**Self-driving radiation surveyor for large process pipe**

**Who and why**
- Decommissioning crews at uranium plants must know how much uranium-235 is left on a pipe's inner wall before they cut it.
- Measuring from outside, by hand and at height, is slow and inexact.

**What it is**
- An untethered robot that drives through the pipe and measures gamma radiation from the wall, one ring at a time.
- It also records its distance along the pipe, the deposit's profile and pictures.

**Must fit**
- Pipe bores of 762 and 1,067 mm. The crew changes it over between jobs with hand tools, on a cart that has its own jack.
- Our probe: 63 mm across, 190 mm long, with a 50 x 50 mm crystal at its front. The analyser behind it is 63 mm across and 120 mm long.
- Controls for 22 mm panel holes to IEC 60947-5-1, with a stop button reachable from behind.

**Targets**
- Crystal within 5 mm of the pipe axis on clean wall, in both bores.
- Direct view of no more than 400 mm of pipe length in the small bore and 600 mm in the large.
- 186 keV gamma rays from elsewhere cut at least 50-fold.
- Survey at 50 mm/s; return at 125 mm/s or more.
- 5 hours on one charge, 24 V supply.
- Crosses weld beads 10 mm high and gaps 100 mm long.
- A dead robot can be hauled out backwards by a 900 N rope pull, and lifted from one point.
- At most 1,400 mm long and 135 kg.
- Electronics sealed against contaminated dust; outside can be wiped down.

**Making it**
- Three robots a year.
- Shop-made parts: no more than 20,000 dollars a robot.
- Maker: a small plate and machining shop. There is no money for dedicated tooling, and one fitter builds each robot.

# The design

**Seeing one ring of wall**

I start with the detector, because the rest of the robot only carries it. The crystal must sit on the pipe axis and see a short ring of wall. I put it midway between two lead discs, 457 mm across, with 174 mm between the lead faces. A ray from the crystal's edge that just clears a rim lands 171 mm from the middle in the small pipe and 255 mm in the large one. The views are therefore 342 and 510 mm long. Discs of half the diameter at half the spacing would be lighter, but the 50 mm crystal is then large beside them: the same sum gives 497 mm in the small pipe, over the limit.

Lead 3.18 mm thick passes about exp(-13.5 x 0.318) = 1.4% at 186 keV. Half that thickness would pass 12%. Steel would need about 35 mm, or 45 kg a disc against 5.9 kg.

Lead creeps under a bolt, so each disc is bonded between two 3 mm aluminium discs. Steel sleeves 3.30 mm long carry the preload of the twelve bolts past the lead. The probe floats on O-rings in an aluminium tube, which passes through the rear disc. That needs a 76.5 mm hole in the lead, a weakness I return to below.

**One machine for two bores**

The tracks should stand square to the wall. That means leaning 30 degrees in the small pipe and 19 in the large. A fixed compromise of 24.5 degrees would lift one edge of a 60 mm belt by 60 x tan 5.5° = 5.8 mm. So each track hangs on three brackets and swings 11 degrees about inboard pivots. Two pins lock it, and a stop screw in a curved slot ends the swing where the pin holes line up.

The detector moves up 158 mm on two upright cheeks. Motors for lift and tilt would add mass and cost for a change made only between jobs, and the crew's cart already has a jack. Four M6 bolts hold the mount. The detector and head weigh about 31.6 kg and act some 280 mm ahead of the cheeks: 310 N x 0.28 m = 87 N m. Over 136 mm that is about 320 N on each upper bolt. Acetal gibs guide the mount while the bolts are out.

**Driving it**

Small wheels are simpler than tracks, but a wheel of 54 mm radius drops 34 mm into a 100 mm gap. A track with 419 mm between its end wheels bridges it, provided that the weight stays well back. By my estimate of the groups, the centre of mass lies about 165 mm behind the front sprockets. The batteries sit low at the rear, which helps. A battery trailer would take that weight off the rear and lengthen the robot by its coupling, so the body stands over the tracks and holds the batteries.

At 120 kg each leaning track carries 1,177 / 2 / cos 30° = 680 N. Nylon-faced belt teeth slide on acetal rails. With friction of 0.25, that takes 680 x 0.25 x 0.0424 m = 7.2 N m at the sprocket. The motor gives 0.1 N m x 81 x 2.5 x 0.65 = 13 N m through its planetary reducer and a bevel pair, and I rate the track at 12.

If a front wheel bore its track's whole load on a 10 mm bead, it would need another 680 N x 0.0313 m = 21.3 N m, or 28.5 in all. A slip clutch lets go at about 35 N m, which protects the gears. The drive can peak there for a moment, but not continuously.

Motor, reducer and encoder lie in a milled aluminium core between stainless side plates, which carry the sprocket shaft's bearings and take the bracket screws. The sprockets are 7075 aluminium, anodised. The drive shafts are hardened steel: stainless where they meet the outside, alloy steel inside the gear case.

**Plate, body and controls**

Three robots a year cannot pay for patterns or moulds. The cost aim therefore settles the structure: deck, cross frames, girders and shelves are laser-cut 6061 plate, drilled and screwed together. Milling is kept mainly for faces that seal, slide or hold bearings. Hubs, shafts and the support tube are turned.

The body is two 15 mm bulkheads under one rolled hood of 2 mm sheet, closed on foam gaskets. The bulkhead edges take the hood's M5 threads. The panel standard allows 1 to 6 mm behind a 22 mm control, so I pocket the rear bulkhead to 4 mm there.

Belts can slip, so a laser rangefinder looking back down the pipe measures distance. A bought spinning profiler reads the deposit. It stands on a 46 mm riser, which puts its beam 77.5 mm behind the bulkhead, clear of the 40 mm stop button and the deck's 72 mm bow. Camera, mapper, point lasers and lights ride on the head, ahead of the front disc.

For recovery, a bent 8 mm rod hangs under the deck's rear. At 900 N each leg sees 450 x 27 / 50.3 = 242 MPa, and the middle of the 76 mm span up to 900 x 76 / 4 / 50.3 = 340. Soft stainless would yield, so the rod is 420 stainless, quenched and tempered to a yield of at least 500 MPa.

**Power and cables**

Two bought 24 V, 20 Ah batteries hold 960 Wh. I estimate 115 W for electronics and 25 W a track at survey speed, so 960 / 165 = 5.8 hours. Each battery has its own 25 A fuse. The stop button breaks the drives' enable inputs and their contactor's coil.

Each track's cable plugs into an elbow in a recess of the outer side plate. Inside, a service loop lets the fitter unplug the motor with that plate held off. The head's three cables hang beside the mount in a tied loop with slack for the lift, then climb behind the rear disc in two clips. A plastic guide carries them across the gap between the discs.

**Building and keeping it running**

The fitter builds each track as a closed module, then hangs both on the cross frames under the deck. The floor is filled with electronics and batteries, the wired bulkheads go on, and the body is bolted to the running gear before the hood closes. The detector is stacked on the bench, lowered onto a dowel in the mount and clamped.

To change a belt, the fitter moves the idler forward 11 mm, unscrews the track from its brackets and takes off the inner side plate. The idler's move frees 22 mm of belt, and its guide rib needs 19 to pass over the wheels.

**Against the brief**

- Crystal on axis: met on clean wall. It is nominally central in the small pipe and 0.5 mm high in the large one; pin play lowers it by about 0.3 mm, and 5 is allowed.
- View between the discs: met, 342 and 510 mm.
- Shielding: missed. The lead cuts 70-fold, but rays from behind can enter through the rear disc's bore, past the tube and photomultiplier, and both discs are weaker where steel sleeves and dowels replace the lead. Calibration must measure this. Before release, the support tube and the parts round it must widen for a lead lining as thick as the discs, closed behind the analyser and reaching forward to just short of the crystal. Lead must also cover the discs' bolts and dowels. The model still lacks the wider tube and parts, the lining and these covers.
- Speed: met, 50 mm/s for survey and 152 mm/s at most.
- Endurance: 5.8 hours estimated; to be tested.
- Beads: 13 mm under the side plates and enough torque; grip to be tested.
- Gaps of 100 mm: to be tested, since the centre of mass is an estimate.
- Rope pull: met for the loop at 900 N, 340 MPa against 500. That drags locked belts only if their friction is below 900 / 1,360 = 0.66; to be tested. If they grip harder, each drive needs a release.
- Lifting: met, with one ring rated 450 kg near the centre of mass.
- Length and mass: met, 1,271 mm and 120 kg; the lead lining will add about 3.
- Changeover: not shown yet. Hand tools free the four bolts and four pins, but the jack's cradle for the discs and a stand that frees the tracks still have to be drawn.
- Probe fit and rear stop button: met, with 0.5 mm round the probe.
- Panel holes: missed. The jog switch and lamps have 12 mm bushes and must change to 22 mm types.
- Dust sealing: missed at the head's LED boards, which stand bare behind an open mask and need a sealed clear cover. The body is to be tested through a threaded port in the rear bulkhead, and each track by itself.
- Wiping down: to be tested. The hood is smooth, but the belts' cleats and the open lattices can hold dust; if it stays, the lattices need covers.
- Cost: not costed; the shop must price its parts against 20,000 dollars before release. Laser-cut plate, bought drive parts and hand changeover serve it.

Two more weaknesses stay open. There is no suspension, so a 10 mm bead under the front wheels lifts the crystal by up to 10 / cos 30° x 692 / 419 = 19 mm, and those readings must be marked, if the buyer agrees. There is no brake either, so the robot belongs in near-level pipe. The buyer must still say how steep the pipes run; slopes call for brakes on the motors.

design.py (build123d, millimetres) builds the pieces and their assembly, and ends with product, the parts list, where each made piece names the folder of its shop programs. Its other words: bodies: what moves as one, the first standing still; joins: how the copies of a body hold; joints: a tree, each at 0 in the pose drawn; stops: copies that meet at the end of a range; couples: gears, screws, belts and cables; rolls: how it runs on the floor; cables: drawn only; order: each copy with the way it comes from, and how far; show: about six seconds of the product at work; along: threaded on before the wire is fixed; yearly: how many are made in a year; spec: the ratings, loads, sizes and flows of such a product; drives: what moves each axis; tools: tool points with their payload. Part 1 of 6:

FILE: design.py
"""A two-track crawler that carries a disc-collimated gamma detector along 30 and 42 inch pipes.

x points to the robot's right, y forward from the rear bulkhead, z up from the belts' lowest edges.
"""
from functools import cache
from math import acos, atan, cos, degrees, hypot, pi, radians, sin, sqrt, tan

from build123d import *


# Metric threads: size -> pitch, clearance hole
PITCH = {3: 0.5, 4: 0.7, 5: 0.8, 6: 1, 8: 1.25, 10: 1.5}
CLEAR = {3: 3.4, 4: 4.5, 5: 5.5, 6: 6.6, 8: 9, 10: 11}
SINK = 2.24  # ISO 10642 head, in thread diameters
LEAD_IN, CORNER_R, CORNER_RELIEF = 0.5, 3.5, 2.5
DOWEL_PRESS, SEAL_PRESS = 0.03, 0.2
JOURNAL_PRESS, HOUSING_PRESS = 0.005, 0.01  # bearing seats k5 and M7
PIN_SPRING = 0.04  # a coiled pin over its hole as fitted; free, it is 0.2 larger


def mirrored(*points):
    """The points and their images across x = 0."""
    return [(side * x, y) for x, y in points for side in (-1, 1)]


def paired(*points):
    """The points and their images across y = 0."""
    return [(x, side * y) for x, y in points for side in (-1, 1)]


def polar(radius, angle, centre=(0, 0)):
    return centre[0] + radius * cos(radians(angle)), centre[1] + radius * sin(radians(angle))


def circle_of(count, radius, start=0, centre=(0, 0)):
    return [polar(radius, start + 360 * k / count, centre) for k in range(count)]


def grid_of(across, along, centre=(0, 0)):
    return [(centre[0] + x, centre[1] + y) for x, y in paired(*mirrored((across / 2, along / 2)))]


def symmetric(*half):
    """A closed outline from its right half, listed from the bottom up."""
    return [*half, *((-x, y) for x, y in reversed(half) if x)]


# Belt and wheels: ISO 5296 L pitch
BELT_PITCH, BELT_TEETH, SPROCKET_TEETH, TEETH_A_CLEAT = 9.525, 116, 28, 4
PITCH_R = SPROCKET_TEETH * BELT_PITCH / 2 / pi
SPAN = (BELT_TEETH - SPROCKET_TEETH) / 2 * BELT_PITCH
BELT_W, TOOTH_R, LAND_R, BACK_R, TREAD_R = 60, 40, 42, 46, 54
CLEAT_FOOT, CLEAT_TOP, TOOTH_FOOT, TOOTH_TIP = 18, 14, 4.65, 3.25
RIB_W, RIB_R, RIB_PLAY = 8, 38, 0.5  # the guide rib inside the belt
GROOVE_MOUTH, GROOVE_FLOOR, GROOVE_DEPTH, GROOVE_R = 5.2, 3.6, 2.4, 1.3

# Stance in the small pipe, and the change to the large one
PIPE_D, TILT, TILT_CHANGE, LIFT = 762, 30, 11, 158
TREAD_REACH = sqrt((PIPE_D / 2) ** 2 - (BELT_W / 2) ** 2)
AXIS_Z = TREAD_REACH * cos(radians(TILT)) + BELT_W / 2 * sin(radians(TILT))
TRACK_X, TRACK_Z = polar(TREAD_REACH - TREAD_R, TILT - 90, (0, AXIS_Z))
SPROCKET_Y = 635

# Track module: x forward from the sprocket's axis, y up, z outward
CORE_HALF_W, CORE_HALF_H, CORE_END = 31, 35, -373
SIDE_T, SIDE_R, SIDE_CHAMFER = 8, 40.5, 4
SIDE_FACE = CORE_HALF_W + SIDE_T
RING_SCREWS = paired((0, 16))
CASE_SCREWS = paired((-49, 17))
CORE_SCREWS = paired((-247, 26), (-366, 24))
SPARE_HOLES = paired((-58, 25), (-95, 25), (-236, 19))
WINDOW_REAR, WINDOW_NECK, WINDOW_FRONT, WINDOW_H, WINDOW_HEAD_H, WINDOW_R = -446, -388, -378, 24, 32, 3
RECESS_X, RECESS_L, RECESS_W, RECESS_DEPTH = -217, 124, 22, 5
GUTTER_X, GUTTER_L, GUTTER_W, GUTTER_DEPTH = -95, 160, 10, 2
ELBOW_X, ELBOW_AXIS, TRACK_PLUG_END = -259, 7.5, -168
ELBOW_THREAD, ELBOW_STUD, ELBOW_BORE, ELBOW_NUT_T = 10, 7, 6.5, 3
WIRE_ROOM_X, WIRE_ROOM_SPAN, WIRE_ROOM_W, WIRE_ROOM_FLOOR, ELBOW_RING = -300, 50, 50, -8, 53  # oblong, under the outer side plate
MOTOR_PLUG_X, MOTOR_SOCKET, MOTOR_PLUG_H, MOTOR_PLUG_NOSE, MOTOR_SOCKET_EAR_T = -327, (10, 18, 15), 9, 8, 2.5  # upright behind the encoder
MOTOR_SOCKET_EARS = paired((0, 14))
SIDE_DOWELS, SIDE_DOWEL_D, SIDE_DOWEL_L, SIDE_DOWEL_OUT, DOWEL_PLAY = [(-60, -11), (-124, 12)], 5, 10, 4, 0.02
WHEEL_BEARING, END_FLOAT, SEAT_RELIEF = (12, 24, 6), 0.2, 0.4  # 6901-2RS: bore, outside, width
PINION_BEARING = (10, 26, 12)  # 3000-2RS, double row
NOSE_HALF_W, NECK_HALF_W, NOSE_LIP, GEAR_ROOM_D, GEAR_ROOM_TOP = 19.5, 16.5, 2, 62, 15.5
CASE_FRONT, CASE_REAR, FLANGE_T, FLANGE_SPIGOT = -43, -132, 8, 4
CORE_FRONT = CASE_REAR - FLANGE_T
MOTOR_BORE, MOTOR_BORE_DEPTH, CLUTCH_ROOM_D, CLUTCH_ROOM_FLOOR = 44, 165, 43.5, -74.5
TIE_SCREWS, TIE_HOLE, TIE_SEAT, CASE_DOWELS, DOWEL_D = grid_of(52, 59), 5.8, (-70, 21.5), paired((0, 29.5)), 4
COVER_T, COVER_FLANGE_T, COVER_MOUTH, COVER_GROOVE = 5, 1, 64, (1, 2)  # the groove: from the inner face, width
COVER_FACE = COVER_T - NOSE_HALF_W
CLIP_D, CLIP_BORE, CLIP_T, CLIP_GAP, CLIP_GROOVE_W = 65.6, 59, 1, 14, 1.1  # the cover's retaining ring; its gap in degrees; its groove is H13
COVER_RING, FLANGE_RING, CORD, RING_GROOVE_W, RING_GROOVE_DEPTH = 59, 46, 1.5, 2.1, 1.15  # O-rings
SEAL, SEAL_LEAD_IN = (18, 24, 3), 1.5  # shaft seal: bore, outside, width; its lip rides up an 18 degree cone, DIN 3760
SHAFT_END, SQUARE, SQUARE_CORNERS, SQUARE_PLAY = 36.5, 13, 17, 0.06  # the squares that drive the sprockets
SPROCKET_IN, SPROCKET_W, SPROCKET_HUB_D, SPROCKET_RECESS_D, SPROCKET_RECESS = 20, 10, 23, 46, 3.5
SPROCKET_OVERHANG, SPROCKET_CUP_D, SPROCKET_CUP = 3, 72, 5  # the rim reaches in over the gear case's nose
BEARING_RING_D, BEARING_RING_BORE, BEARING_RING_T, SHIM_T = 44, 24.6, 4, 1
MODULE, PINION_TEETH, WHEEL_TEETH, BEVEL_FACE, BACKLASH = 1.5, 16, 40, 10.5, 0.12
WHEEL_HUB_D, WHEEL_PIN_D, PINION_HUB_D, PINION_PIN_Z, PINION_PIN_D, PINION_BACK = 26, 4, 18, -34.3, 4, -38
CARTRIDGE_D, CARTRIDGE_FLANGE_D, CARTRIDGE_FLANGE_T, CARTRIDGE_SHIM_T = 30, 42.5, 3, 0.5
CARTRIDGE_SCREWS = circle_of(4, 18, 45)
CARTRIDGE_SEAT = CLUTCH_ROOM_FLOOR - CARTRIDGE_SHIM_T
CARTRIDGE_REAR = CARTRIDGE_SEAT - CARTRIDGE_FLANGE_T
PINION_SHAFT_NOSE, PINION_SHAFT_TAIL, PINION_TAIL_D, TAIL_KEY_X = -22, -105, 12, -92
KEY_W, KEY_L, KEY_DEPTH, KEYWAY_DEPTH = 4, 22, 2.5, 1.8  # DIN 6885 keys at both ends of the clutch
CLUTCH_D, CLUTCH_HUB_D, CLUTCH_REAR, CLUTCH_L = 38, 24, CORE_FRONT + 5, 56
REDUCER_D, REDUCER_L, REDUCER_PILOT, REDUCER_RATIO = 42, 70, 28, 81
REDUCER_SCREWS = circle_of(4, 17.5, 45)
MOTOR_D, MOTOR_L, ENCODER_D, ENCODER_L = 35, 71, 30, 16
RAIL_T, RAIL_FRONT, RAIL_SCREW_X = TOOTH_R - CORE_HALF_H, -40, (-90, -215, -340)
RAIL_RAMP, RAIL_WEAR = (15, 2.5), 1.5  # length and drop of each end; depth of the screws' heads
RAIL_W = (BELT_W - RIB_W) / 2 - RIB_PLAY
RAIL_MIDDLES = [s * (BELT_W - RAIL_W) / 2 for s in (-1, 1)]
IDLER_HALF_W, AXLE_D, AXLE_END = 28.5, 15, 37
IDLER_TRAVEL, JACK_L = 11, 20  # slackened, the idler gives 22 of belt; its rib needs 19 to pass over sprocket and idler
BLOCK_REAR, BLOCK_FRONT, BLOCK_FLANGE_T, BLOCK_FLANGE_H = -10, 23, 1.5, 30

# Tilt brackets (u outward, v up from the track's middle) and cross frames
STATIONS, PLATE_T, PIVOT_GAP = (200, 280, 515), 12, 1
PIVOT, LOCK, PIVOT_D, LOCK_D, EAR_R = (-45, 68), (70, 50), 10, 8, 11
LEG_T, LEG_END, LEG_SCREW_V, YOKE_UNDER, YOKE_TOP = 13, -32, 24, 57, 78
PIVOT_THREAD, PIVOT_HOLE, PIVOT_PLAY, LOCK_HOLE, FORK_PLAY = 8, 10.3, 1, 8.3, 0.2
TILT_STOP, TILT_STOP_D, TILT_STOP_THREAD, TILT_SLOT_W = (55, 61), 6, 5, 6.3
CABLE_NOTCH, BRIDGE_T, BRIDGE_HALF_H = (12.5, 16), 6, (14, 18)  # the track's plug passes through
LOCK_PIN_L, BAIL_DROP, BAIL_WIRE, BAIL_HANG, BAIL_PIVOT = 48, 50, 2.5, 50, 9
FRAME_HALF_W, FRAME_BOTTOM, HORN_BOTTOM = 216, 86, 106
FRAME_WINDOWS = [[(17, 147), (27, 98), (36, 98), (36, 147)], [(52, 98), (62, 98), (80, 112), (52, 136)], [(58, 148), (92, 120), (124, 136), (124, 148)]]
FRAME_MIDDLE_WINDOW = symmetric((15, 98), (5, 147))
GIRDER_X, GIRDER_TIE_Z, LATTICE_BAR, LATTICE_RAIL = 44, 122, 8, 12
FRAME_TOP_SCREWS = (-150, -GIRDER_X, GIRDER_X, 150)
GUSSET_L, GUSSET_FOOT, GUSSET_SCREWS = 136, 62, (14, 104)
GUSSET_WINDOWS = [[(26, 60), (26, 12), (48, 36)], [(34, 64), (54, 43), (72, 64)], [(36, 10), (58, 10), (68, 20), (55, 31)], [(62, 37), (74, 26), (92, 44), (80, 58)]]
BELLY_W, BELLY_T = 104, 6


def on_track(u, v):
    """Where a point of the right track's cross-section lies: x, z."""
    return polar(v, TILT + 90, polar(u, TILT, (TRACK_X, TRACK_Z)))


PIVOT_X, PIVOT_Z = on_track(*PIVOT)
LOCK_X, LOCK_Z = on_track(*LOCK)
LOCK_LARGE_PIPE = polar(hypot(LOCK_X - PIVOT_X, LOCK_Z - PIVOT_Z), degrees(atan((LOCK_Z - PIVOT_Z) / (LOCK_X - PIVOT_X))) - TILT_CHANGE, (PIVOT_X, PIVOT_Z))
STOP_X, STOP_Z = on_track(*TILT_STOP)
TILT_SLOT_R, TILT_SLOT_START = hypot(STOP_X - PIVOT_X, STOP_Z - PIVOT_Z), degrees(atan((STOP_Z - PIVOT_Z) / (STOP_X - PIVOT_X)))
FRAME_Y = [y - PLATE_T - PIVOT_GAP for y in STATIONS]
GIRDER_REAR, GIRDER_L = FRAME_Y[1] + PLATE_T / 2, FRAME_Y[2] - FRAME_Y[1] - PLATE_T
GIRDER_SCREWS = (12, GIRDER_L - 12)
GUSSET_FRONT = FRAME_Y[0] - PLATE_T / 2
STRAP_SCREWS = paired(*((y - SPROCKET_Y, LEG_SCREW_V) for y in STATIONS))
BELLY_SCREWS = mirrored(*((GIRDER_X, y) for y in FRAME_Y))

# Deck and floor
DECK_Z, DECK_T, FLOOR_T, DECK_HALF_W = 160, 10, 10, 238
FLOOR_Z = DECK_Z + DECK_T + FLOOR_T
FRAME_H = DECK_Z - FRAME_BOTTOM
DECK_SHOULDER, DECK_NOSE, FLOOR_REAR, FLOOR_NOSE = 522, (90, 590), -4, (80, 580)
BOW_RISE, BOW_W, BOW_SLOT_HALF_W = 72, 22, 165
DECK_BAYS = [(140, 128, 130, 84), (145, 385, 120, 170)]  # middle x, y, width, length of each crossed opening
DECK_SLOTS = [(0, 100, 36, 120), (0, 385, 36, 150)]
DECK_ROW_Y, DECK_ROW_X, DECK_ROW_SIZE = 227, (-180, -120, -60, 0, 60, 120, 180), (44, 40)
DECK_BAR = 16
DECK_SCREWS = [(x, y) for y in FRAME_Y for x in FRAME_TOP_SCREWS] + mirrored(*((GIRDER_X, GIRDER_REAR + s) for s in GIRDER_SCREWS), *((GIRDER_X, GUSSET_FRONT - s) for s in GUSSET_SCREWS))
BODY_BOLTS = mirrored((170, 50), (66, 385), (30, 550))
TOW_BAR, TOW_Y, TOW_SPAN, TOW_ROD, TOW_DROP, TOW_BEND = (92, 18, 10), -60, 76, 8, 27, 12
TOW_LEGS, TOW_BAR_SCREWS, TOW_HOLE = mirrored((TOW_SPAN / 2, 0)), mirrored((20, 0)), 8.3

# Body
BODY_L, HOOD_R, HOOD_T, HOOD_BEND, ARCH_Z, BULKHEAD_T = 445, 216, 2, 2, 348, 15
ARCH_R = HOOD_R - HOOD_T
GASKET_T, GASKET_SET = 3, 2  # foam, free and squeezed; its seats are as deep as the latter
SILL_GROOVE, SILL_GROOVE_AT = (BODY_L - 16, 7), mirrored((ARCH_R + 5.5, BODY_L / 2))
ARCH_SQUEEZE, ARCH_TOE, PANE_LAND, PANE_GROOVE_W, PANEL_RING = 0.9, 3, 2.5, 5, 25
HOOD_SCREW_Z, HOOD_SCREW_ANGLES = (218, 295), (12, 44, 77, 103, 136, 168)
SILL_SCREWS, SILL_WASHER_T = mirrored(*((229, 28 + 100 * k) for k in range(5))), 1
BULKHEAD_Y, BULKHEAD_SCREW_X = (BULKHEAD_T / 2, BODY_L - BULKHEAD_T / 2), (-165, -55, 55, 165)

# Rear bulkhead: x, z
GAUGE_PANE_AT, GAUGE_PANE, GAUGE_PANE_R, PANE_T = (0, 511), (150, 66), 22, 3
GAUGE_PANE_SCREWS = [(x, GAUGE_PANE_AT[1] + y) for x, y in paired((-58, 26), (0, 26), (58, 26))]
PANE_FLOAT, PANE_WASHER_T = 0.2, 0.5  # the screws tighten on sleeves so much longer than the pane is thick; only its gasket presses the pane
PANE_TOP, PANE_GROOVE = PANE_T + PANE_FLOAT, GASKET_SET - PANE_FLOAT
PANE_SLEEVE, FRAME_SLEEVE, PANE_HOLE_PLAY = (5, 3.2, PANE_TOP), (7, 4.3, PANE_TOP), 0.5
GAUGES_MIDDLE, GAUGE_FACE, GAUGE_SCREW_SPAN = (0, 512), (54, 22), 32
GAUGES = mirrored((34, GAUGES_MIDDLE[1]))
RANGE_AT, RANGE_FRAME, RANGE_FRAME_T, RANGE_COLLAR_T, RANGE_OPENING = (-109, 381), 114, 4, 15, 82
RANGE_SCREWS = grid_of(100, 100, RANGE_AT)
PROFILER_AT, PROFILER_BASE, PROFILER_HEAD, PROFILER_LEAD_D = (0, 422), (78, 14), (62, 34), 14
RISER_L, PROFILER_SCREWS = 46, circle_of(3, 35, 90)  # the beam sweeps 77.5 behind the bulkhead, clear of the stop button and the deck's bow
RISER_BORE, RISER_FOOT, RISER_COUNTERBORE, RISER_SCREWS = 22, 8, 10, circle_of(3, 25, 30)
ANTENNA_AT, ANTENNA, ANTENNA_JACK = (0, 241), (102, 24), (32, 460)
STOP_AT, MAIN_AT, CHARGE_SWITCH_AT, JOG_AT = (110, 452), (115, 338), (36, 350), (-24, 352)
LAMPS, TEST_PORT_AT = [(78, 401), (110, 401), (142, 401)], (152, 328)
CHARGE_PORT_AT, CHARGE_CAP_AT, LANYARD_DROP = (-103, 492), (-130, 453), 45
LANYARD_AT, EYELET_T, CHARGE_CAP_Z = (CHARGE_CAP_AT[0], CHARGE_CAP_AT[1] + LANYARD_DROP), 0.8, RANGE_COLLAR_T + PANE_TOP + RANGE_FRAME_T
LARGE_BUSH, SMALL_BUSH, JACK_BUSH, BUSH_L, DEVICE_L, PANEL_NUT_T = 22, 12, 6.35, 12, 38, 4  # IEC 60947-5-1 for the large one, SMA 1/4-36 UNS for the jack
PANEL_WALL, KEY_NOTCH_D, KEY_NOTCH_AT = 4, 3.2, (0, 11.35)  # IEC 60947-5-1: a panel of 1 to 6, and 24.1 over the notch
LARGE_DEVICES, SMALL_DEVICES = [STOP_AT, MAIN_AT, CHARGE_SWITCH_AT], [*LAMPS, JOG_AT]
DEVICE_POCKETS = [(LARGE_DEVICES, 46), (SMALL_DEVICES, 26), ([ANTENNA_JACK], 18)]
SOCKET_FLANGE, SOCKET_SCREW_SPAN, SOCKET_THREAD, SOCKET_HOLE, SOCKET_FLANGE_T, SOCKET_L = 34, 26, 22, 22.3, 3, 16

# Front bulkhead: x, z
HOIST_AT = (0, 545)
DATA_SOCKETS, POWER_SOCKETS = [(-176, 400), (-182, 324), (-182, 250)], [(-148, 455), (-130, 366)]
DEBUG_SOCKETS, SERVICE_SOCKET = [(160, 392), (163, 350)], (168, 286)
DATA_PLUG_L, POWER_PLUG_L = 52, 100
CAPSULE_AT, CAPSULE_FLANGE, CAPSULE_D, CAPSULE_L, CAPSULE_THREAD, CAPSULE_BORE = (143, 460), (58, 8), 36, 104, 30, 20
CAPSULE_SEAL_BORE, CAPSULE_SEAL_T, CAPSULE_SEAL_SET = 28, 1.5, 1.2  # free and squeezed; it stays in the thread's relief
CAPSULE_NOSE, CAPSULE_ROOM, CAPSULE_SCREWS = 14, (25, 90), circle_of(4, 24, 45)

# Inside the body
BATTERY, BATTERY_AT, BATTERY_POLES = (197, 166, 131), mirrored((101, 106)), (-50, 50)
BATTERY_POSTS, BATTERY_FRAME, BATTERY_FRAME_T, BATTERY_PLATE_T = mirrored((206, 45), (206, 165)), (424, 180), 6, 6
BATTERY_PAD, BATTERY_PAD_X, BATTERY_PAD_T, BATTERY_PAD_SET = 80, 150, 8, 5  # foam, free and squeezed
BATTERY_FUSES, CHARGE_FUSE_AT, BATTERY_FUSE = [(-20, 140), (62, 140)], (62, 78), (56, 30, 24)
RELAYS = {"Main contactor": ((152, 104), (60, 44, 40)), "Charge relay": ((-20, 78), (50, 30, 28))}  # on the battery plate
SHEET_T, SHEET_BEND = 4, 5
BATTERY_PLATE_Z = FLOOR_Z + BATTERY[2] + BATTERY_PAD_SET
BATTERY_POST_L = BATTERY_PLATE_Z - FLOOR_Z - BATTERY_FRAME_T
BATTERY_PLUG_AT = (-182, 105)
RANGEFINDER, RANGEFINDER_Y = (80, 150, 62), 95
RANGEFINDER_FEET = grid_of(60, 120, (RANGE_AT[0], RANGEFINDER_Y))
RANGEFINDER_Z = RANGE_AT[1] - RANGEFINDER[2] / 2
PANEL_Y, PANEL_R, PANEL_FOOT = 208, 196, 26
PANEL_SCREWS = [(x, PANEL_Y + 19) for x in (-182, -30, 182)]
PANEL_WINDOWS = [(-34, 440, 44, 110), (150, 400, 36, 70)]
WINDOW_CORNER, GROMMET_T, GROMMET_LIP = 12, 1, 1.5
FAN_AT, FAN, FAN_SCREW_SPAN = (-125, 410), (80, 25), 71.5
DIN_RAILS, DIN_RAIL_L, TERMINALS = [(30, 425), (88, 425)], 160, (42, 126, 40)  # EN 60715 top-hat rail 35 x 7.5
DIN_SCREWS = [(x, z + s) for x, z in DIN_RAILS for s in (-72, 72)]
HEAT_PLATE, HEAT_PLATE_Y = (404, 186, 6), 331
HEAT_PLATE_SCREWS = grid_of(388, 170, (0, HEAT_PLATE_Y))
SHELF, SHELF_Y, SHELF_STEP, SHELF_WINDOW = (396, 160), 322, 60, (300, 34)
SHELF_POSTS = grid_of(380, 124, (0, SHELF_Y + 2))
LEVELS = [FLOOR_Z + HEAT_PLATE[2] + k * (SHELF_STEP + SHEET_T) for k in range(3)]
AISLE_Y, UNIT_EAR, UNIT_BASE_T, UNIT_PORT = 324, 6, 2, (7, 12)
# Units: level, middle, case length, width, height; their terminals face the aisle
UNITS = {
    "Left drive": (0, (-118, 271), (100, 56, 36)), "Right drive": (0, (118, 271), (100, 56, 36)), "Shunt regulator": (0, (0, 276), (76, 42, 34)),
    "Converter 12 V": (0, (-120, 382), (90, 60, 32)), "Converter 5 V": (0, (0, 382), (90, 60, 32)), "Converter 48 V": (0, (120, 382), (90, 60, 32)),
    "Acquisition module": (1, (-110, 376), (110, 48, 28)), "Inertial unit": (1, (10, 376), (44, 44, 24)), "CAN gateway": (1, (120, 376), (70, 44, 22)),
    "Network switch": (2, (-100, 271), (130, 54, 28)), "Radio": (2, (130, 376), (70, 44, 22)),
}
PANEL_UNITS = {"Fuse block": ((58, 462), (80, 40, 30)), "Contactor": ((58, 386), (80, 44, 36))}  # behind the panel
BOARD_AT, BOARD, BOARD_POST_L = (-60, 273), (84, 52, 1.6), 8
BOARD_HOLES, BOARD_HOLE_D, BOARD_CORNER, BOARD_PLUG_X = grid_of(74, 42), 3.2, 3, 24
COMPUTER_AT, COMPUTER, COMPUTER_FINS = (0, 440), (190, 140, 58), 15
COMPUTER_SCREWS = grid_of(204, 100, COMPUTER_AT)

# Pedestal (y, z) and detector mount (x, z)
CHEEK_X, MOUNT_Y, MOUNT_T, MOUNT_HALF_W, MOUNT_BOTTOM, MOUNT_TOP = 69, 636, 20, 75.1, 204, 356
TONGUE_T, TONGUE_PLAY = 4, 0.2
GIB_Y, GIB_H, GIB_T, GIB_LIP, GIB_SCREW_Z = (624, 654), 148, 4, (4, 1.3), (256, 304)
CHEEK_GROOVE = (625.6, 5, 1.5)  # y, width, depth
CHEEK_TOP, CHEEK_SHOULDER, CHEEK_HEEL, CHEEK_TOE = 532, 574, 414, 190
CHEEK_WINDOWS = [
    [(596, 514), (562, 482), (596, 446)], [(548, 466), (514, 436), (560, 390), (592, 420)], [(496, 428), (464, 398), (464, 380), (540, 380)],
    [(596, 402), (568, 370), (596, 334)], [(548, 362), (502, 362), (502, 316), (538, 280), (586, 320)], [(596, 306), (550, 262), (596, 218)],
    [(538, 248), (496, 206), (580, 206)], [(524, 264), (488, 298), (488, 228)], [(464, 362), (464, 312), (488, 312), (488, 362)],
]
CHEEK_REAR_SCREWS, CHEEK_FOOT_SCREWS = (215, 300, 385), (470, 562)
CHEEK_HOLES, CHEEK_RING, CHEEK_RING_SEAT = mirrored(*((CHEEK_X, z) for z in CHEEK_REAR_SCREWS)), 7, 10.2  # an O-ring under the cheek's edge seals each hole in the bulkhead
MOUNT_BOLTS, MOUNT_BOLT_L = mirrored((CHEEK_X, 218), (CHEEK_X, 340)), 35
WEB_X, WEB_T, WEB_L, WEB_BOTTOM, WEB_TOP, WEB_SCREW_Z = 53, 10, 90, 229, 326, (240, 316)
WEB_WINDOW, WEB_WINDOW_Z, WEB_SLOT, WEB_SLOT_Z = (66, 50), 285, (44, 8), 248
SADDLE_HALF_W, SADDLE_BOTTOM, CAP_R, CAP_EAR, CAP_SCREW_X, CLAMP_GAP = 60, 222, 49, 25, 50, 1
SADDLE_Y = MOUNT_Y + MOUNT_T + WEB_L
WEB_SCREWS = mirrored(*((WEB_X, z) for z in WEB_SCREW_Z))

# Detector
DISC_D, LEAD_T, BACKING_T, REAR_DISC_Y, DISC_GAP = 457, 3.18, 3, 815, 168
SHIELD_SLEEVE = (9, 5.3, 3.3)  # carries each bolt's preload past the lead, at 100 MPa on the backing discs: outside, bore, length
DISC_T, BOND_LINE = SHIELD_SLEEVE[2] + 2 * BACKING_T, (SHIELD_SLEEVE[2] - LEAD_T) / 2
FRONT_DISC_Y = REAR_DISC_Y + DISC_T + DISC_GAP
TUBE_D, TUBE_WAIST, TUBE_BORE, TUBE_L = 76, 72, 64, FRONT_DISC_Y - MOUNT_Y
TUBE_SLOT_Z, TUBE_SLOT, PROBE_SCREW_Z = 150, (30, 14), (138, 160)
CUSHION, CUSHION_GROOVE_W, CUSHION_Z = (62, 2.5), 3.15, (30, 120, TUBE_L - 70)  # O-rings round analyser and probe: bore, cord
HUB_D, HUB_T, HUB_COLLAR_D, HUB_L, HUB_FLARE, HUB_SCREW_Z = 204, 5, 84, 30, 10, 22
HUB_BOLTS, HUB_SCREW_ANGLES = circle_of(8, 92, 22.5) + circle_of(4, 64), range(0, 360, 60)
HUB_DOWELS, LOCATOR_D, HUB_DOWEL_L = mirrored((92, 0)), 6, 22  # centre and clock the discs and what clamps them
DOWEL_SLOT_AT, DOWEL_SLOT_W, DOWEL_SLOT_L = HUB_DOWELS[1], LOCATOR_D + 0.05, LOCATOR_D + 1  # in ring and spider, along the line of both dowels
TUBE_DOWEL_L, TUBE_DOWEL_OUT = 16, 4.5  # stands in the mount plate's seat, and sets the tube's depth and roll
CLAMP_RING_BORE, CLAMP_RING_T = 110, 8
CRYSTAL, PROBE_D, PROBE_L, PROBE_WALL, PMT_L, ANALYSER_L = 50, 63, 190, 2, 130, 120
PROBE_FRONT = FRONT_DISC_Y - DISC_GAP / 2 + CRYSTAL / 2 + PROBE_WALL
SPACER_L = FRONT_DISC_Y - PROBE_FRONT
SOURCE, SOURCE_WINDOW, HOLDER_FLANGE, HOLDER_RECESS, HOLDER_SCREWS = (25, 3), 2, (50, 4), 8, circle_of(4, 19)
SPIDER_R, SPIDER_BAR, SPIDER_ARC, SPIDER_SPOKES = 217, 18, (-28, 96), (-24, 7, 38, 66, 92)
P_CLIP_POSTS, P_CLIP_POST_L = paired(polar(SPIDER_R - SPIDER_BAR / 2, 22)), 16  # behind the bundle
HEAD_CABLE_D, BUNDLE_D, P_CLIP_W, P_CLIP_WALL, P_CLIP_TAB_T, P_CLIP_REACH = 7, 15, 12, 1.6, 2, 15  # P-clips to DIN 3016
GUIDE_R, GUIDE_T, GUIDE_W, GUIDE_ANGLES, GUIDE_OVERHANG, GUIDE_SCREW_SPREAD, GUIDE_LUG_W = 230, 5, 8, (38, 15), 9, 1.8, 34

# Head: x to the robot's left, y up from the pipe axis, z forward from the head plate
HEAD_D, HEAD_T, HEAD_SCREWS = 420, 10, circle_of(4, 78, 45)
HEAD_Y = FRONT_DISC_Y + DISC_T + CLAMP_RING_T + HEAD_T
GUIDE_SEATS = (REAR_DISC_Y - CLAMP_RING_T / 2, HEAD_Y - HEAD_T / 2)
GUIDE_L = GUIDE_SEATS[1] - GUIDE_SEATS[0] + 2 * GUIDE_OVERHANG
TIE_Y, TIE_W, TIE_T, BUNDLE_H = (845, 915, 985), 4, 1.2, 11.5
GUIDE_TWIST = (GUIDE_ANGLES[1] - GUIDE_ANGLES[0]) / (GUIDE_SEATS[1] - GUIDE_SEATS[0])
LED_RING_D, LED_RING_BORE, LED_RING_Z, LED_RING_T = 392, 300, 8, 4
MASK_D, MASK_Z, MASK_T, MASK_HOLE = 400, 22, 2, 32
LED_COUNT, LED_R = 16, 180
LEDS, LED_RING_SCREWS = circle_of(LED_COUNT, LED_R, 180 / LED_COUNT), circle_of(8, 162)
HEAD_POSTS, HEAD_POST_L = mirrored((100, 61), (100, -84)), 100
FRONT_PLATE_R, FRONT_PLATE_T, FRONT_PLATE_RISE, FRONT_PLATE_NOTCH, FRONT_PLATE_EDGE = 137, 3, 19, (72, 10), ((36, -12), (150, -44))
MAPPER, MAPPER_AT, MAPPER_Z, MAPPER_LUG_T = (160, 82, 66), (0, -81), 28, 5
GLAND_X, GLAND_Z, GLAND_THREAD, GLAND_STUD, GLAND_L = 30, 34, 12, 8, 16
MAPPER_LUGS = mirrored((55, 49), (40, -49))
CAMERA, CAMERA_Z, CAMERA_SCREW_Z, CAMERA_FOOT_SCREWS, CAMERA_ARM_T, FOOT_T = (30, 30, 44), 26, (38, 58), (38, 54), 10, 7
JUNCTION_AT, JUNCTION, JUNCTION_GLAND_Y = (0, 102), (90, 46, 52), 12
CAMERA_PLUG_Z, SENSOR_PLUG_STUD, SENSOR_PLUG_L, ANALYSER_PLUG_DROP = 46, 5, 30, 12
LASER_AT, LASER_AIM, LASER, LASER_Z, LASER_SCREW_SPAN, LASER_FOOT_SPAN = (122, 4), 26, (56, 54, 26), 38, 30, 70


# Places. A screw's place also serves for its holes: z points out of the work.
def aim(point, way, x=None):
    return Plane(point, x_dir=x, z_dir=way).location


def over(points, z=0):
    return [Pos(x, y, z) for x, y in points]


def under(points, z=0):
    return [Pos(x, y, z) * Rot(180, 0, 0) for x, y in points]


def astern(y):
    """x, z as seen from behind; the third axis points aft."""
    return aim((0, y, 0), (0, -1, 0), (1, 0, 0))


def ahead(y):
    """About the pipe axis as seen from the front; the third axis points forward."""
    return aim((0, y, AXIS_Z), (0, 1, 0), (-1, 0, 0))


def abeam(x, y=0, z=0):
    """y, z as seen from the right; the third axis points right."""
    return aim((x, y, z), (1, 0, 0), (0, 1, 0))


def radial(radius, angles, z):
    return [aim((*polar(radius, a), z), (*polar(1, a), 0), (0, 0, 1)) for a in angles]


def within(frame, places):
    return [frame * place for place in places]


def arch_screws(radius, z):
    """The hood's screws round one arch, in a bulkhead's plane."""
    sides = [aim((x, y, z), (x, 0, 0), (0, 0, 1)) for x, y in mirrored(*((radius, h) for h in HOOD_SCREW_Z))]
    return sides + within(Pos(0, ARCH_Z), radial(radius, HOOD_SCREW_ANGLES, z))


def guide_screws(end, radius, z):
    return radial(radius, [GUIDE_ANGLES[end] + s * GUIDE_SCREW_SPREAD for s in (-1, 1)], z)


def guide_angle(y):
    return GUIDE_ANGLES[0] + GUIDE_TWIST * (y - GUIDE_SEATS[0])


def ears(centre, size):
    """The two screws of a boxed unit."""
    return [(centre[0] + s * (size[0] / 2 + UNIT_EAR), centre[1]) for s in (-1, 1)]


def unit_screws(level):
    return [p for on, centre, size in UNITS.values() if on == level for p in ears(centre, size)]


def shifted(points, by):
    return [(x + by[0], y + by[1]) for x, y in points]


FLIP, LENGTHWISE = Rot(180, 0, 0), Rot(0, 90, 0)
BOTH_SIDES = [Location(), FLIP]
TRACKS = [aim((s * TRACK_X, SPROCKET_Y, TRACK_Z), (s * cos(radians(TILT)), 0, sin(radians(TILT))), (0, 1, 0)) for s in (-1, 1)]
REAR, FRONT, HEAD = astern(0), astern(BODY_L), ahead(HEAD_Y)
LASER_FRAMES = [Pos(s * LASER_AT[0], LASER_AT[1]) * Rot(0, 0, s * LASER_AIM) for s in (-1, 1)]
LASER_SEAT = Pos(0, 0, LASER_Z) * Rot(-LASER_AIM, 0, 0)
SOCKETS = DATA_SOCKETS + POWER_SOCKETS + DEBUG_SOCKETS + [SERVICE_SOCKET]
REAR_RINGS, FRONT_RINGS = [CHARGE_PORT_AT, PROFILER_AT], [*SOCKETS, CAPSULE_AT]
SOCKET_SCREWS = [p for at in SOCKETS for p in grid_of(SOCKET_SCREW_SPAN, SOCKET_SCREW_SPAN, at)]
CHARGE_PORT_SCREWS = grid_of(SOCKET_SCREW_SPAN, SOCKET_SCREW_SPAN, CHARGE_PORT_AT)
GAUGE_SCREWS = [(x, z + s * GAUGE_SCREW_SPAN / 2) for x, z in GAUGES for s in (-1, 1)]
FAN_SCREWS = grid_of(FAN_SCREW_SPAN, FAN_SCREW_SPAN, FAN_AT)
PANEL_UNIT_SCREWS = [p for centre, size in PANEL_UNITS.values() for p in ears(centre, size)]
BATTERY_PLUG_SCREWS = shifted(mirrored((9.5, 0)), BATTERY_PLUG_AT)
FUSE_SCREWS = [p for at in (*BATTERY_FUSES, CHARGE_FUSE_AT) for p in ears(at, BATTERY_FUSE)]
RELAY_SCREWS = [p for centre, size in RELAYS.values() for p in ears(centre, size)]

# Features
UP, DOWN = (Align.CENTER, Align.CENTER, Align.MIN), (Align.CENTER, Align.CENTER, Align.MAX)


def bored(places, d, depth):
    with Locations(*places):
        Cylinder(d / 2, depth, align=DOWN, mode=Mode.SUBTRACT)


def drilled(places, d, depth):
    """A blind hole that ends in the drill's point."""
    point = d / 2 / tan(radians(59))
    with Locations(*places):
        add(Solid.revolve(Face(Wire.make_polygon([(0, 0, 0), (d / 2, 0, 0), (d / 2, 0, -depth), (0, 0, -depth - point)])), 360, Axis.Z), mode=Mode.SUBTRACT)


def tapped(places, size, depth):
    """A blind thread, drilled three pitches deeper."""
    drilled(places, round(size - PITCH[size], 1), depth + 3 * PITCH[size])
    bored(places, size, depth)


def led_in(places, d, by=LEAD_IN):
    with Locations(*places):
        Cone(d / 2 - 1, d / 2 + by, by + 1, align=DOWN, mode=Mode.SUBTRACT)


def countersunk(places, size, depth, sunk=0):
    bored(places, CLEAR[size], depth)
    led_in(places, CLEAR[size], (SINK * size - CLEAR[size]) / 2 + sunk)


def reamed(places, d, depth):
    """A blind dowel hole, drilled a little deeper."""
    drilled(places, round(d - 0.2, 1), depth + 0.6)
    bored(places, d, depth)
    led_in(places, d, 0.3)


def dowel_holes(places, d, depth):
    """Reamed right through."""
    bored(places, d, depth)
    led_in(places, d)


def ring_groove(place, bore):
    with Locations(place * Pos(0, 0, -RING_GROOVE_DEPTH)):
        add(make_sleeve(bore + 2 * RING_GROOVE_W, bore, RING_GROOVE_DEPTH), mode=Mode.SUBTRACT)


def outline(points, radius=0):
    """A polygon, with all its corners rounded if a radius is given."""
    turn = sum(a[0] * b[1] - b[0] * a[1] for a, b in zip(points, [*points[1:], points[0]]))
    with BuildSketch() as shape:
        Polygon(*(points if turn > 0 else points[::-1]), align=None)
        if radius:
            fillet(shape.vertices(), radius)
    return shape.sketch


def section(profile):
    """The half section of a round piece, from (radius, z)."""
    return Plane.XZ * outline(profile)


def crossed_opening(width, height, bar, radius):
    """Four triangles that leave a cross of bars in a rectangle."""
    w, h, slant = width / 2, height / 2, hypot(width, height)
    dx, dy = bar * slant / height / 2, bar * slant / width / 2
    with BuildSketch() as shape:
        for s in (-1, 1):
            add(outline([(s * dx, 0), (s * w, dy - h), (s * w, h - dy)], radius))
            add(outline([(0, s * dy), (dx - w, s * h), (w - dx, s * h)], radius))
    return shape.sketch


def arch(radius, bottom):
    with BuildSketch() as shape:
        with BuildLine():
            Polyline((-radius, ARCH_Z), (-radius, bottom), (radius, bottom), (radius, ARCH_Z))
            ThreePointArc((radius, ARCH_Z), (0, ARCH_Z + radius), (-radius, ARCH_Z))
        make_face()
    return shape.sketch


def sector(inner, outer, first, last):
    with BuildSketch() as shape:
        with BuildLine():
            middle = (first + last) / 2
            ThreePointArc(*(polar(outer, a) for a in (first, middle, last)))
            Line(polar(outer, last), polar(inner, last))
            ThreePointArc(*(polar(inner, a) for a in (last, middle, first)))
            Line(polar(inner, first), polar(outer, first))
        make_face()
    return shape.sketch


def range_opening():
    with BuildSketch() as shape:
        Circle(RANGE_OPENING / 2)
        with Locations((0, RANGE_OPENING / 4)):
            Rectangle(RANGE_OPENING, RANGE_OPENING / 2)
        fillet(shape.vertices().group_by(Axis.Y)[-1], 16)
    return shape.sketch


def stepped(*steps):
    """Profile of a solid shaft from (diameter, from, to) along z, chamfered at both ends."""
    side = [p for d, a, b in steps for p in ((d / 2, a), (d / 2, b))]
    (r0, z0), (r1, z1) = side[0], side[-1]
    return [(0, z0), (r0 - LEAD_IN, z0), (r0, z0 + LEAD_IN), *side[1:-1], (r1, z1 - LEAD_IN), (r1 - LEAD_IN, z1), (0, z1)]


def keyseat(place, width, length, depth):
    extrude(place * Pos(0, 0, 1) * slot_of(length, width), amount=-depth - 1, mode=Mode.SUBTRACT)


def slot_of(length, width):
    with BuildSketch() as shape:
        SlotOverall(length, width)
    return shape.sketch


# ---------------------------------------------------------------- track module
def side_plate(end_float=0):
    """What both side plates share; z = 0 lies on the core. Two dowels place the bearing's seat on the gear case.
    Both faces are milled, so that core and plates are 78 +/- 0.15 in the forks."""
    with BuildPart() as plate:
        with BuildSketch():
            with Locations((-SPAN / 2, 0)):
                SlotCenterToCenter(SPAN, 2 * SIDE_R)
        extrude(amount=SIDE_T)
        chamfer(plate.edges().group_by(Axis.Z)[-1], SIDE_CHAMFER)
        window = paired((WINDOW_REAR, WINDOW_H / 2), (WINDOW_NECK, WINDOW_H / 2), (WINDOW_NECK, WINDOW_HEAD_H / 2), (WINDOW_FRONT, WINDOW_HEAD_H / 2))
        with BuildSketch() as opening:
            add(outline(window[::2] + window[::-2]))
            fillet([v for v in opening.vertices() if not (abs(v.X - WINDOW_NECK) < 0.1 and abs(v.Y) < WINDOW_H / 2 + 1)], WINDOW_R)
        extrude(amount=SIDE_T, mode=Mode.SUBTRACT)
        _, seat, width = WHEEL_BEARING
        bored([FLIP], seat, width + end_float)
        bored([FLIP], seat - 4, width + end_float + SEAT_RELIEF)
        led_in([FLIP], seat)
        reamed(under(SIDE_DOWELS), SIDE_DOWEL_D + DOWEL_PLAY, SIDE_DOWEL_OUT + 0.4)
        bored(over([(0, 0), *SPARE_HOLES, *STRAP_SCREWS], SIDE_T), 5, SIDE_T)
        countersunk(over(RING_SCREWS, SIDE_T), 4, SIDE_T)
        countersunk(over(CASE_SCREWS + CORE_SCREWS, SIDE_T), 5, SIDE_T)
    return plate.part


def make_inner_side_plate():
    """Its bearing floats, and it comes off for a change of belt."""
    with BuildPart() as plate:
        add(side_plate(END_FLOAT))
    return plate.part


def make_outer_side_plate():
    """Takes the bevel wheel's thrust, and is the lid of the core's wire room."""
    with BuildPart() as plate:
        add(side_plate())
        keyseat(Pos(RECESS_X, 0, SIDE_T), RECESS_W, RECESS_L, RECESS_DEPTH)
        keyseat(Pos(GUTTER_X, 0, SIDE_T), GUTTER_W, GUTTER_L, GUTTER_DEPTH)
        bored([Pos(ELBOW_X, 0, SIDE_T)], ELBOW_THREAD + 0.3, SIDE_T)
    return plate.part


def facing_front(points, x):
    """Places on a cross face of the track module, from (across, up)."""
    return within(LENGTHWISE, over(points, x))


def facing_rear(points, x):
    return within(LENGTHWISE, under(points, x))


def rail_screws(y, along=RAIL_SCREW_X):
    return [side * aim((x, y, z), (0, 1, 0)) for side in BOTH_SIDES for z in RAIL_MIDDLES for x in along]


IDLER_ROOM_X, IDLER_ROOM_D = IDLER_TRAVEL - SPAN, 2 * TOOTH_R + 3


MOTOR_SOCKET_SCREWS = shifted(MOTOR_SOCKET_EARS, (MOTOR_PLUG_X, 0))


def wire_room(width):
    """An oblong about the wire room's middle."""
    with BuildSketch() as shape:
        with Locations((WIRE_ROOM_X, 0)):
            SlotCenterToCenter(WIRE_ROOM_SPAN, width)
    return shape.sketch


def make_track_core():
    """The sealed housing of motor, reducer and encoder; its wire room takes the motor's socket and the elbow's service loop"""
    with BuildPart() as core:
        with Locations(((CORE_FRONT + CORE_END) / 2, 0)):
            Box(CORE_FRONT - CORE_END, 2 * CORE_HALF_H, 2 * CORE_HALF_W)
        mouth = facing_front([(0, 0)], CORE_FRONT)
        bored(mouth, MOTOR_BORE, MOTOR_BORE_DEPTH)
        led_in(mouth, MOTOR_BORE)
        tapped(facing_front(TIE_SCREWS, CORE_FRONT), 5, 12)
        drilled(facing_front(CASE_DOWELS, CORE_FRONT), DOWEL_D + 0.1, 8)
        tapped([side * p for side in BOTH_SIDES for p in over(CORE_SCREWS, CORE_HALF_W)], 5, 10)
        tapped(rail_screws(CORE_HALF_H, RAIL_SCREW_X[1:]), 3, 8)
        lid = Plane.XY.offset(CORE_HALF_W)
        extrude(lid * wire_room(WIRE_ROOM_W), amount=WIRE_ROOM_FLOOR - CORE_HALF_W, mode=Mode.SUBTRACT)
        chamfer(core.edges(Select.LAST).group_by(Axis.Z)[-1], LEAD_IN)
        with BuildSketch(lid):
            add(wire_room(ELBOW_RING + 2 * RING_GROOVE_W))
            add(wire_room(ELBOW_RING), mode=Mode.SUBTRACT)
        extrude(amount=-RING_GROOVE_DEPTH, mode=Mode.SUBTRACT)
        tapped(over(MOTOR_SOCKET_SCREWS, WIRE_ROOM_FLOOR), 3, 7)
        bored([Pos(IDLER_ROOM_X, 0, CORE_HALF_W)], IDLER_ROOM_D, 2 * CORE_HALF_W)
    return core.part


def make_gear_case():
    """Holds the bevel pair between the two sprockets, packed for life with NLGI 0 gear grease, and the clutch behind them"""
    seat_x, seat_y = TIE_SEAT
    lip, step = -NOSE_HALF_W - NOSE_LIP, COVER_FLANGE_T - NOSE_HALF_W
    with BuildPart() as case:
        with BuildSketch() as body:
            corners = paired((CASE_REAR, CORE_HALF_H), (seat_x, CORE_HALF_H), (seat_x, seat_y), (CASE_FRONT, seat_y))
            add(outline(corners[::2] + corners[::-2]))
            fillet([v for v in body.vertices() if hypot(v.X - seat_x, abs(v.Y) - seat_y) < 0.01], CORNER_R)
        extrude(amount=CORE_HALF_W, both=True)
        with Locations((seat_x / 2, 0)):
            Box(-seat_x, 2 * CORE_HALF_H, 2 * NECK_HALF_W)
        with Locations((0, 0, lip)):
            Cylinder(CORE_HALF_H, NOSE_HALF_W - lip, align=UP)
        mouth, floor = under([(0, 0)], lip), under([(0, 0)], GEAR_ROOM_TOP)
        bored(mouth, GEAR_ROOM_D, GEAR_ROOM_TOP - lip)
        bored(mouth, COVER_MOUTH, step - lip)
        led_in(under([(0, 0)], step), GEAR_ROOM_D)
        bored([Pos(0, 0, -NOSE_HALF_W)], CLIP_D, CLIP_GROOVE_W)
        bored(floor, SEAL[1], SEAL[2])
        led_in(floor, SEAL[1])
        bored(floor, SEAL[0] + 1, NOSE_HALF_W)
        rear = facing_rear([(0, 0)], CASE_REAR)
        bored(rear, CLUTCH_ROOM_D, CLUTCH_ROOM_FLOOR - CASE_REAR)
        bored(rear, MOTOR_BORE, FLANGE_SPIGOT + 2)
        led_in(rear, MOTOR_BORE)
        bored(rear, CARTRIDGE_D, -CASE_REAR - GEAR_ROOM_D / 3)
        tapped(facing_rear(CARTRIDGE_SCREWS, CLUTCH_ROOM_FLOOR), 3, 8)
        bored(facing_rear(TIE_SCREWS, CASE_REAR), TIE_HOLE, seat_x - CASE_REAR)
        drilled(facing_rear(CASE_DOWELS, CASE_REAR), DOWEL_D + 0.1, 8)
        tapped(rail_screws(CORE_HALF_H, RAIL_SCREW_X[:1]), 3, 8)
        for side in BOTH_SIDES:
            tapped(within(side, over(CASE_SCREWS, CORE_HALF_W)), 5, 9.5)
            reamed(within(side, over(SIDE_DOWELS, CORE_HALF_W)), SIDE_DOWEL_D - DOWEL_PRESS, SIDE_DOWEL_L - SIDE_DOWEL_OUT)
    return case.part


def gear_cover_profile():
    spigot, flange, seat, step = GEAR_ROOM_D / 2 - 0.03, COVER_MOUTH / 2 - 0.1, SEAL[1] / 2, COVER_FLANGE_T - COVER_T
    outside = [(flange, -COVER_T), (flange, step), (spigot, step), (spigot, -0.3), (spigot - 0.3, 0)]
    return [*outside, (seat + LEAD_IN, 0), (seat, -LEAD_IN), (seat, -SEAL[2]), (SEAL[0] / 2 + 0.5, -SEAL[2]), (SEAL[0] / 2 + 0.5, -COVER_T)]

def make_gear_cover():
    """Plugs the gear room under a retaining ring, and carries one shaft seal; z = 0 is its inner face"""
    with BuildPart() as cover:
        revolve(section(gear_cover_profile()), Axis.Z)
        with Locations((0, 0, -sum(COVER_GROOVE))):
            add(make_sleeve(GEAR_ROOM_D, GEAR_ROOM_D - 2 * RING_GROOVE_DEPTH, COVER_GROOVE[1]), mode=Mode.SUBTRACT)
    return cover.part


def make_motor_flange():
    """Carries the reducer between gear case and core; its spigot centres it on the pinion, and the dowels clock it"""
    with BuildPart() as flange:
        Box(2 * CORE_HALF_W, 2 * CORE_HALF_H, FLANGE_T, align=UP)
        top = FLANGE_T + FLANGE_SPIGOT
        Cylinder(MOTOR_BORE / 2 - 0.015, top, align=UP)
        chamfer(flange.edges().group_by(Axis.Z)[-1], LEAD_IN)
        bored([Pos(0, 0, top)], REDUCER_PILOT, top)
        led_in([FLIP], REDUCER_PILOT)
        bored(over(REDUCER_SCREWS, top), CLEAR[4], top)
        bored(over(TIE_SCREWS, FLANGE_T), TIE_HOLE, FLANGE_T)
        bored(over(CASE_DOWELS, FLANGE_T), DOWEL_D - DOWEL_PRESS, FLANGE_T)
        for face in (Pos(0, 0, FLANGE_T), FLIP):
            ring_groove(face, FLANGE_RING)
    return flange.part


def cartridge_profile():
    _, seat, width = PINION_BEARING
    rear, front, r = CARTRIDGE_REAR, PINION_BACK, seat / 2
    outside = [(CARTRIDGE_FLANGE_D / 2, rear), (CARTRIDGE_FLANGE_D / 2, CARTRIDGE_SEAT), (CARTRIDGE_D / 2 - 0.02, CARTRIDGE_SEAT), (CARTRIDGE_D / 2 - 0.02, front - LEAD_IN), (CARTRIDGE_D / 2 - LEAD_IN, front)]
    inside = [(r + 0.3, front), (r, front - 0.3), (r, front - width), (r - 1, front - width), (r - 1, rear + width), (r, rear + width), (r, rear + 0.3), (r + 0.3, rear)]
    return outside + inside


def make_pinion_cartridge():
    """Holds the pinion's two bearings; z = 0 is the apex of the bevel pair"""
    with BuildPart() as cartridge:
        revolve(section(cartridge_profile()), Axis.Z)
        bored(under(CARTRIDGE_SCREWS, CARTRIDGE_REAR), CLEAR[3], CARTRIDGE_FLANGE_T)
    return cartridge.part


def make_cartridge_shim():
    """Sets the pinion's depth in the mesh; the thickness is chosen at assembly"""
    with BuildPart() as shim:
        add(make_sleeve(CARTRIDGE_FLANGE_D, CARTRIDGE_D + 0.4, CARTRIDGE_SHIM_T))
        bored(over(CARTRIDGE_SCREWS, CARTRIDGE_SHIM_T), CLEAR[3], CARTRIDGE_SHIM_T)
    return shim.part


def pinion_shaft_profile():
    return stepped((PINION_TAIL_D - 0.02, PINION_SHAFT_TAIL, CARTRIDGE_REAR), (PINION_BEARING[0] + JOURNAL_PRESS, CARTRIDGE_REAR, PINION_SHAFT_NOSE))


TAIL_KEY = aim((0, PINION_TAIL_D / 2, TAIL_KEY_X), (0, 1, 0), (0, 0, 1))


def make_pinion_shaft():
    with BuildPart() as shaft:
        revolve(section(pinion_shaft_profile()), Axis.Z)
        keyseat(TAIL_KEY, KEY_W, KEY_L, KEY_DEPTH)
        bored([aim((PINION_BEARING[0], 0, PINION_PIN_Z), (1, 0, 0))], PINION_PIN_D, 2 * PINION_BEARING[0])
    return shaft.part


def sprocket_shaft_profile():
    journal, hub, track = WHEEL_BEARING[0] + JOURNAL_PRESS, SPROCKET_IN + SPROCKET_W, SPROCKET_IN - SEAL_LEAD_IN
    return stepped((journal, -SHAFT_END, -hub), (SQUARE_CORNERS, -hub, -SPROCKET_IN), (SEAL[0], -track, track), (SQUARE_CORNERS, SPROCKET_IN, hub), (journal, hub, SHAFT_END))


def make_sprocket_shaft():
    """A square at each end drives a sprocket, at 33 MPa when the clutch slips; the seals' lips pass over their corners"""
    with BuildPart() as shaft:
        revolve(section(sprocket_shaft_profile()), Axis.Z)
        with BuildSketch(*(side * Pos(0, 0, SPROCKET_IN) for side in BOTH_SIDES)):
            Circle(SEAL[0])
            Rectangle(SQUARE, SQUARE, mode=Mode.SUBTRACT)
        extrude(amount=SPROCKET_W, mode=Mode.SUBTRACT)
        bored([aim((SEAL[0] / 2, 0, 0), (1, 0, 0))], WHEEL_PIN_D, SEAL[0])
    return shaft.part


SPROCKET_BORE, SPROCKET_BORE_R = SQUARE + SQUARE_PLAY, 1


def sprocket_groove():
    with BuildSketch() as groove:
        flare = (GROOVE_MOUTH - GROOVE_FLOOR) / 2 / GROOVE_DEPTH
        corners = paired((LAND_R - GROOVE_DEPTH, GROOVE_FLOOR / 2), (LAND_R + 1, GROOVE_MOUTH / 2 + flare))
        add(outline(corners[::2] + corners[::-2]))
        fillet(groove.vertices().group_by(Axis.X)[0], GROOVE_R)
    return groove.sketch


def make_sprocket():
    """z = 0 lies on the shaft's shoulder"""
    with BuildPart() as sprocket:
        with BuildSketch(Plane.XY.offset(-SPROCKET_OVERHANG)):
            Circle(LAND_R)
            with PolarLocations(0, SPROCKET_TEETH):
                add(sprocket_groove(), mode=Mode.SUBTRACT)
            RectangleRounded(SPROCKET_BORE, SPROCKET_BORE, SPROCKET_BORE_R, mode=Mode.SUBTRACT)
        extrude(amount=SPROCKET_OVERHANG + SPROCKET_W)
        bored([Location()], SPROCKET_CUP_D, SPROCKET_OVERHANG)
        with Locations((0, 0, -SPROCKET_OVERHANG)):
            add(make_sleeve(SPROCKET_CUP_D, SPROCKET_HUB_D, SPROCKET_CUP), mode=Mode.SUBTRACT)
        with Locations((0, 0, SPROCKET_W - SPROCKET_RECESS)):
            add(make_sleeve(SPROCKET_RECESS_D, SPROCKET_HUB_D, SPROCKET_RECESS), mode=Mode.SUBTRACT)
    return sprocket.part


def make_bearing_ring():
    """Stands in the sprocket's recess as a labyrinth that keeps grit from the bearing"""
    with BuildPart() as ring:
        add(make_sleeve(BEARING_RING_D, BEARING_RING_BORE, BEARING_RING_T))
        bored(over(RING_SCREWS, BEARING_RING_T), 4, BEARING_RING_T)
    return ring.part


def idler_profile():
    _, seat, width = WHEEL_BEARING
    r, z, groove = (seat - HOUSING_PRESS) / 2, IDLER_HALF_W, RIB_W / 2 + RIB_PLAY
    half = [(RIB_R - RIB_PLAY, groove), (TOOTH_R, groove), (TOOTH_R, z - 1), (TOOTH_R - 1, z), (r + LEAD_IN, z), (r, z - LEAD_IN), (r, z - width), (seat / 2 - 1.5, z - width)]
    return half + [(radius, -height) for radius, height in reversed(half)]


def make_idler():
    with BuildPart() as idler:
        revolve(section(idler_profile()), Axis.Z)
    return idler.part


def idler_axle_profile():
    journal, shoulder = WHEEL_BEARING[0] - 0.01, IDLER_HALF_W - WHEEL_BEARING[2]
    return stepped((journal, -AXLE_END, -shoulder), (AXLE_D, -shoulder, shoulder), (journal, shoulder, AXLE_END))


def make_idler_axle():
    with BuildPart() as axle:
        revolve(section(idler_axle_profile()), Axis.Z)
    return axle.part


def make_tension_block():
    """Slides in a side plate's window and carries one end of the idler's axle."""
    with BuildPart() as block:
        with Locations(((BLOCK_REAR + BLOCK_FRONT) / 2, 0)):
            Box(BLOCK_FRONT - BLOCK_REAR, WINDOW_H - 0.2, SIDE_T, align=UP)
            Box(BLOCK_FRONT - BLOCK_REAR, BLOCK_FLANGE_H, BLOCK_FLANGE_T, align=DOWN)
        bored(under([(0, 0)], -BLOCK_FLANGE_T), WHEEL_BEARING[0] + 0.04, AXLE_END - CORE_HALF_W + BLOCK_FLANGE_T + 0.5)
        bored([aim((BLOCK_FRONT, 0, SIDE_T / 2), (1, 0, 0))], 4, BLOCK_FRONT)
    return block.part


def make_slide_rail():
    """A pair bears the belt's nylon-faced teeth along the core, and guides its rib between them; the teeth ride on over a ramp"""
    ramp, drop = RAIL_RAMP
    with BuildPart() as rail:
        with BuildSketch():
            with Locations(((RAIL_FRONT + CORE_END) / 2, 0)):
                RectangleRounded(RAIL_FRONT - CORE_END, RAIL_W, 8)
        extrude(amount=RAIL_T)
        with BuildSketch(Plane.XZ):
            for end, inward in ((RAIL_FRONT, -1), (CORE_END, 1)):
                add(outline([(end, RAIL_T - drop), (end + inward * ramp, RAIL_T), (end, RAIL_T)]))
        extrude(amount=RAIL_W, both=True, mode=Mode.SUBTRACT)
        countersunk(over([(x, 0) for x in RAIL_SCREW_X], RAIL_T), 3, RAIL_T, RAIL_WEAR)
    return rail.part


# ---------------------------------------------------------------- running gear
def leg_screws():
    return [aim((u, v, 0), (u, 0, 0)) for u, v in grid_of(2 * (SIDE_FACE + LEG_T), 2 * LEG_SCREW_V)]


def bracket_fork(bridged):
    """Straddles the track; x points outward."""
    outer, fork = SIDE_FACE + LEG_T, SIDE_FACE + FORK_PLAY / 2
    with BuildPart() as bracket:
        with BuildSketch() as shape:
            add(outline([(-outer, LEG_END), (outer, LEG_END), (outer, LOCK[1] - 2 * EAR_R), LOCK, (LOCK[0], LOCK[1] + EAR_R), (SIDE_FACE, YOKE_TOP), (PIVOT[0], YOKE_TOP), (-outer, PIVOT[1])]))
            fillet(shape.vertices().group_by(Axis.Y)[0], 4)
            with Locations(PIVOT, LOCK):
                Circle(EAR_R + 0.5)
            with Locations((0, YOKE_UNDER)):
                RectangleRounded(2 * fork, 4 * YOKE_UNDER, 5, align=(Align.CENTER, Align.MAX), mode=Mode.SUBTRACT)
            add(outline(symmetric((fork + 1, LEG_END), (fork, LEG_END + 2))), mode=Mode.SUBTRACT)
            if bridged:
                corners = paired((outer, BRIDGE_HALF_H[1]), (SIDE_FACE + CABLE_NOTCH[0] + BRIDGE_T, BRIDGE_HALF_H[0]))
                add(outline(corners[::2] + corners[::-2]))
                with Locations((SIDE_FACE, 0)):
                    RectangleRounded(2 * CABLE_NOTCH[0], CABLE_NOTCH[1], 6, mode=Mode.SUBTRACT)
        extrude(amount=PLATE_T / 2, both=True)
        bored(over([PIVOT], PLATE_T / 2), PIVOT_HOLE, PLATE_T)
        bored(over([LOCK], PLATE_T / 2), LOCK_HOLE, PLATE_T)
        bored(leg_screws(), CLEAR[5], LEG_T)
    return bracket.part


def make_tilt_bracket():
    with BuildPart() as bracket:
        add(bracket_fork(bridged=False))
        bored(over([TILT_STOP], PLATE_T / 2), TILT_STOP_THREAD, PLATE_T)
    return bracket.part


def make_front_bracket():
    """Its outer leg bridges the track's cable."""
    return bracket_fork(bridged=True)


def tilt_slot():
    """The stop screw runs in it; at its ends the lock pins' holes are in line"""
    with BuildSketch() as slot:
        with BuildLine() as path:
            CenterArc((PIVOT_X, PIVOT_Z), TILT_SLOT_R, TILT_SLOT_START - TILT_CHANGE, TILT_CHANGE)
        SlotArc(path.edge(), TILT_SLOT_W)
    return slot.sketch
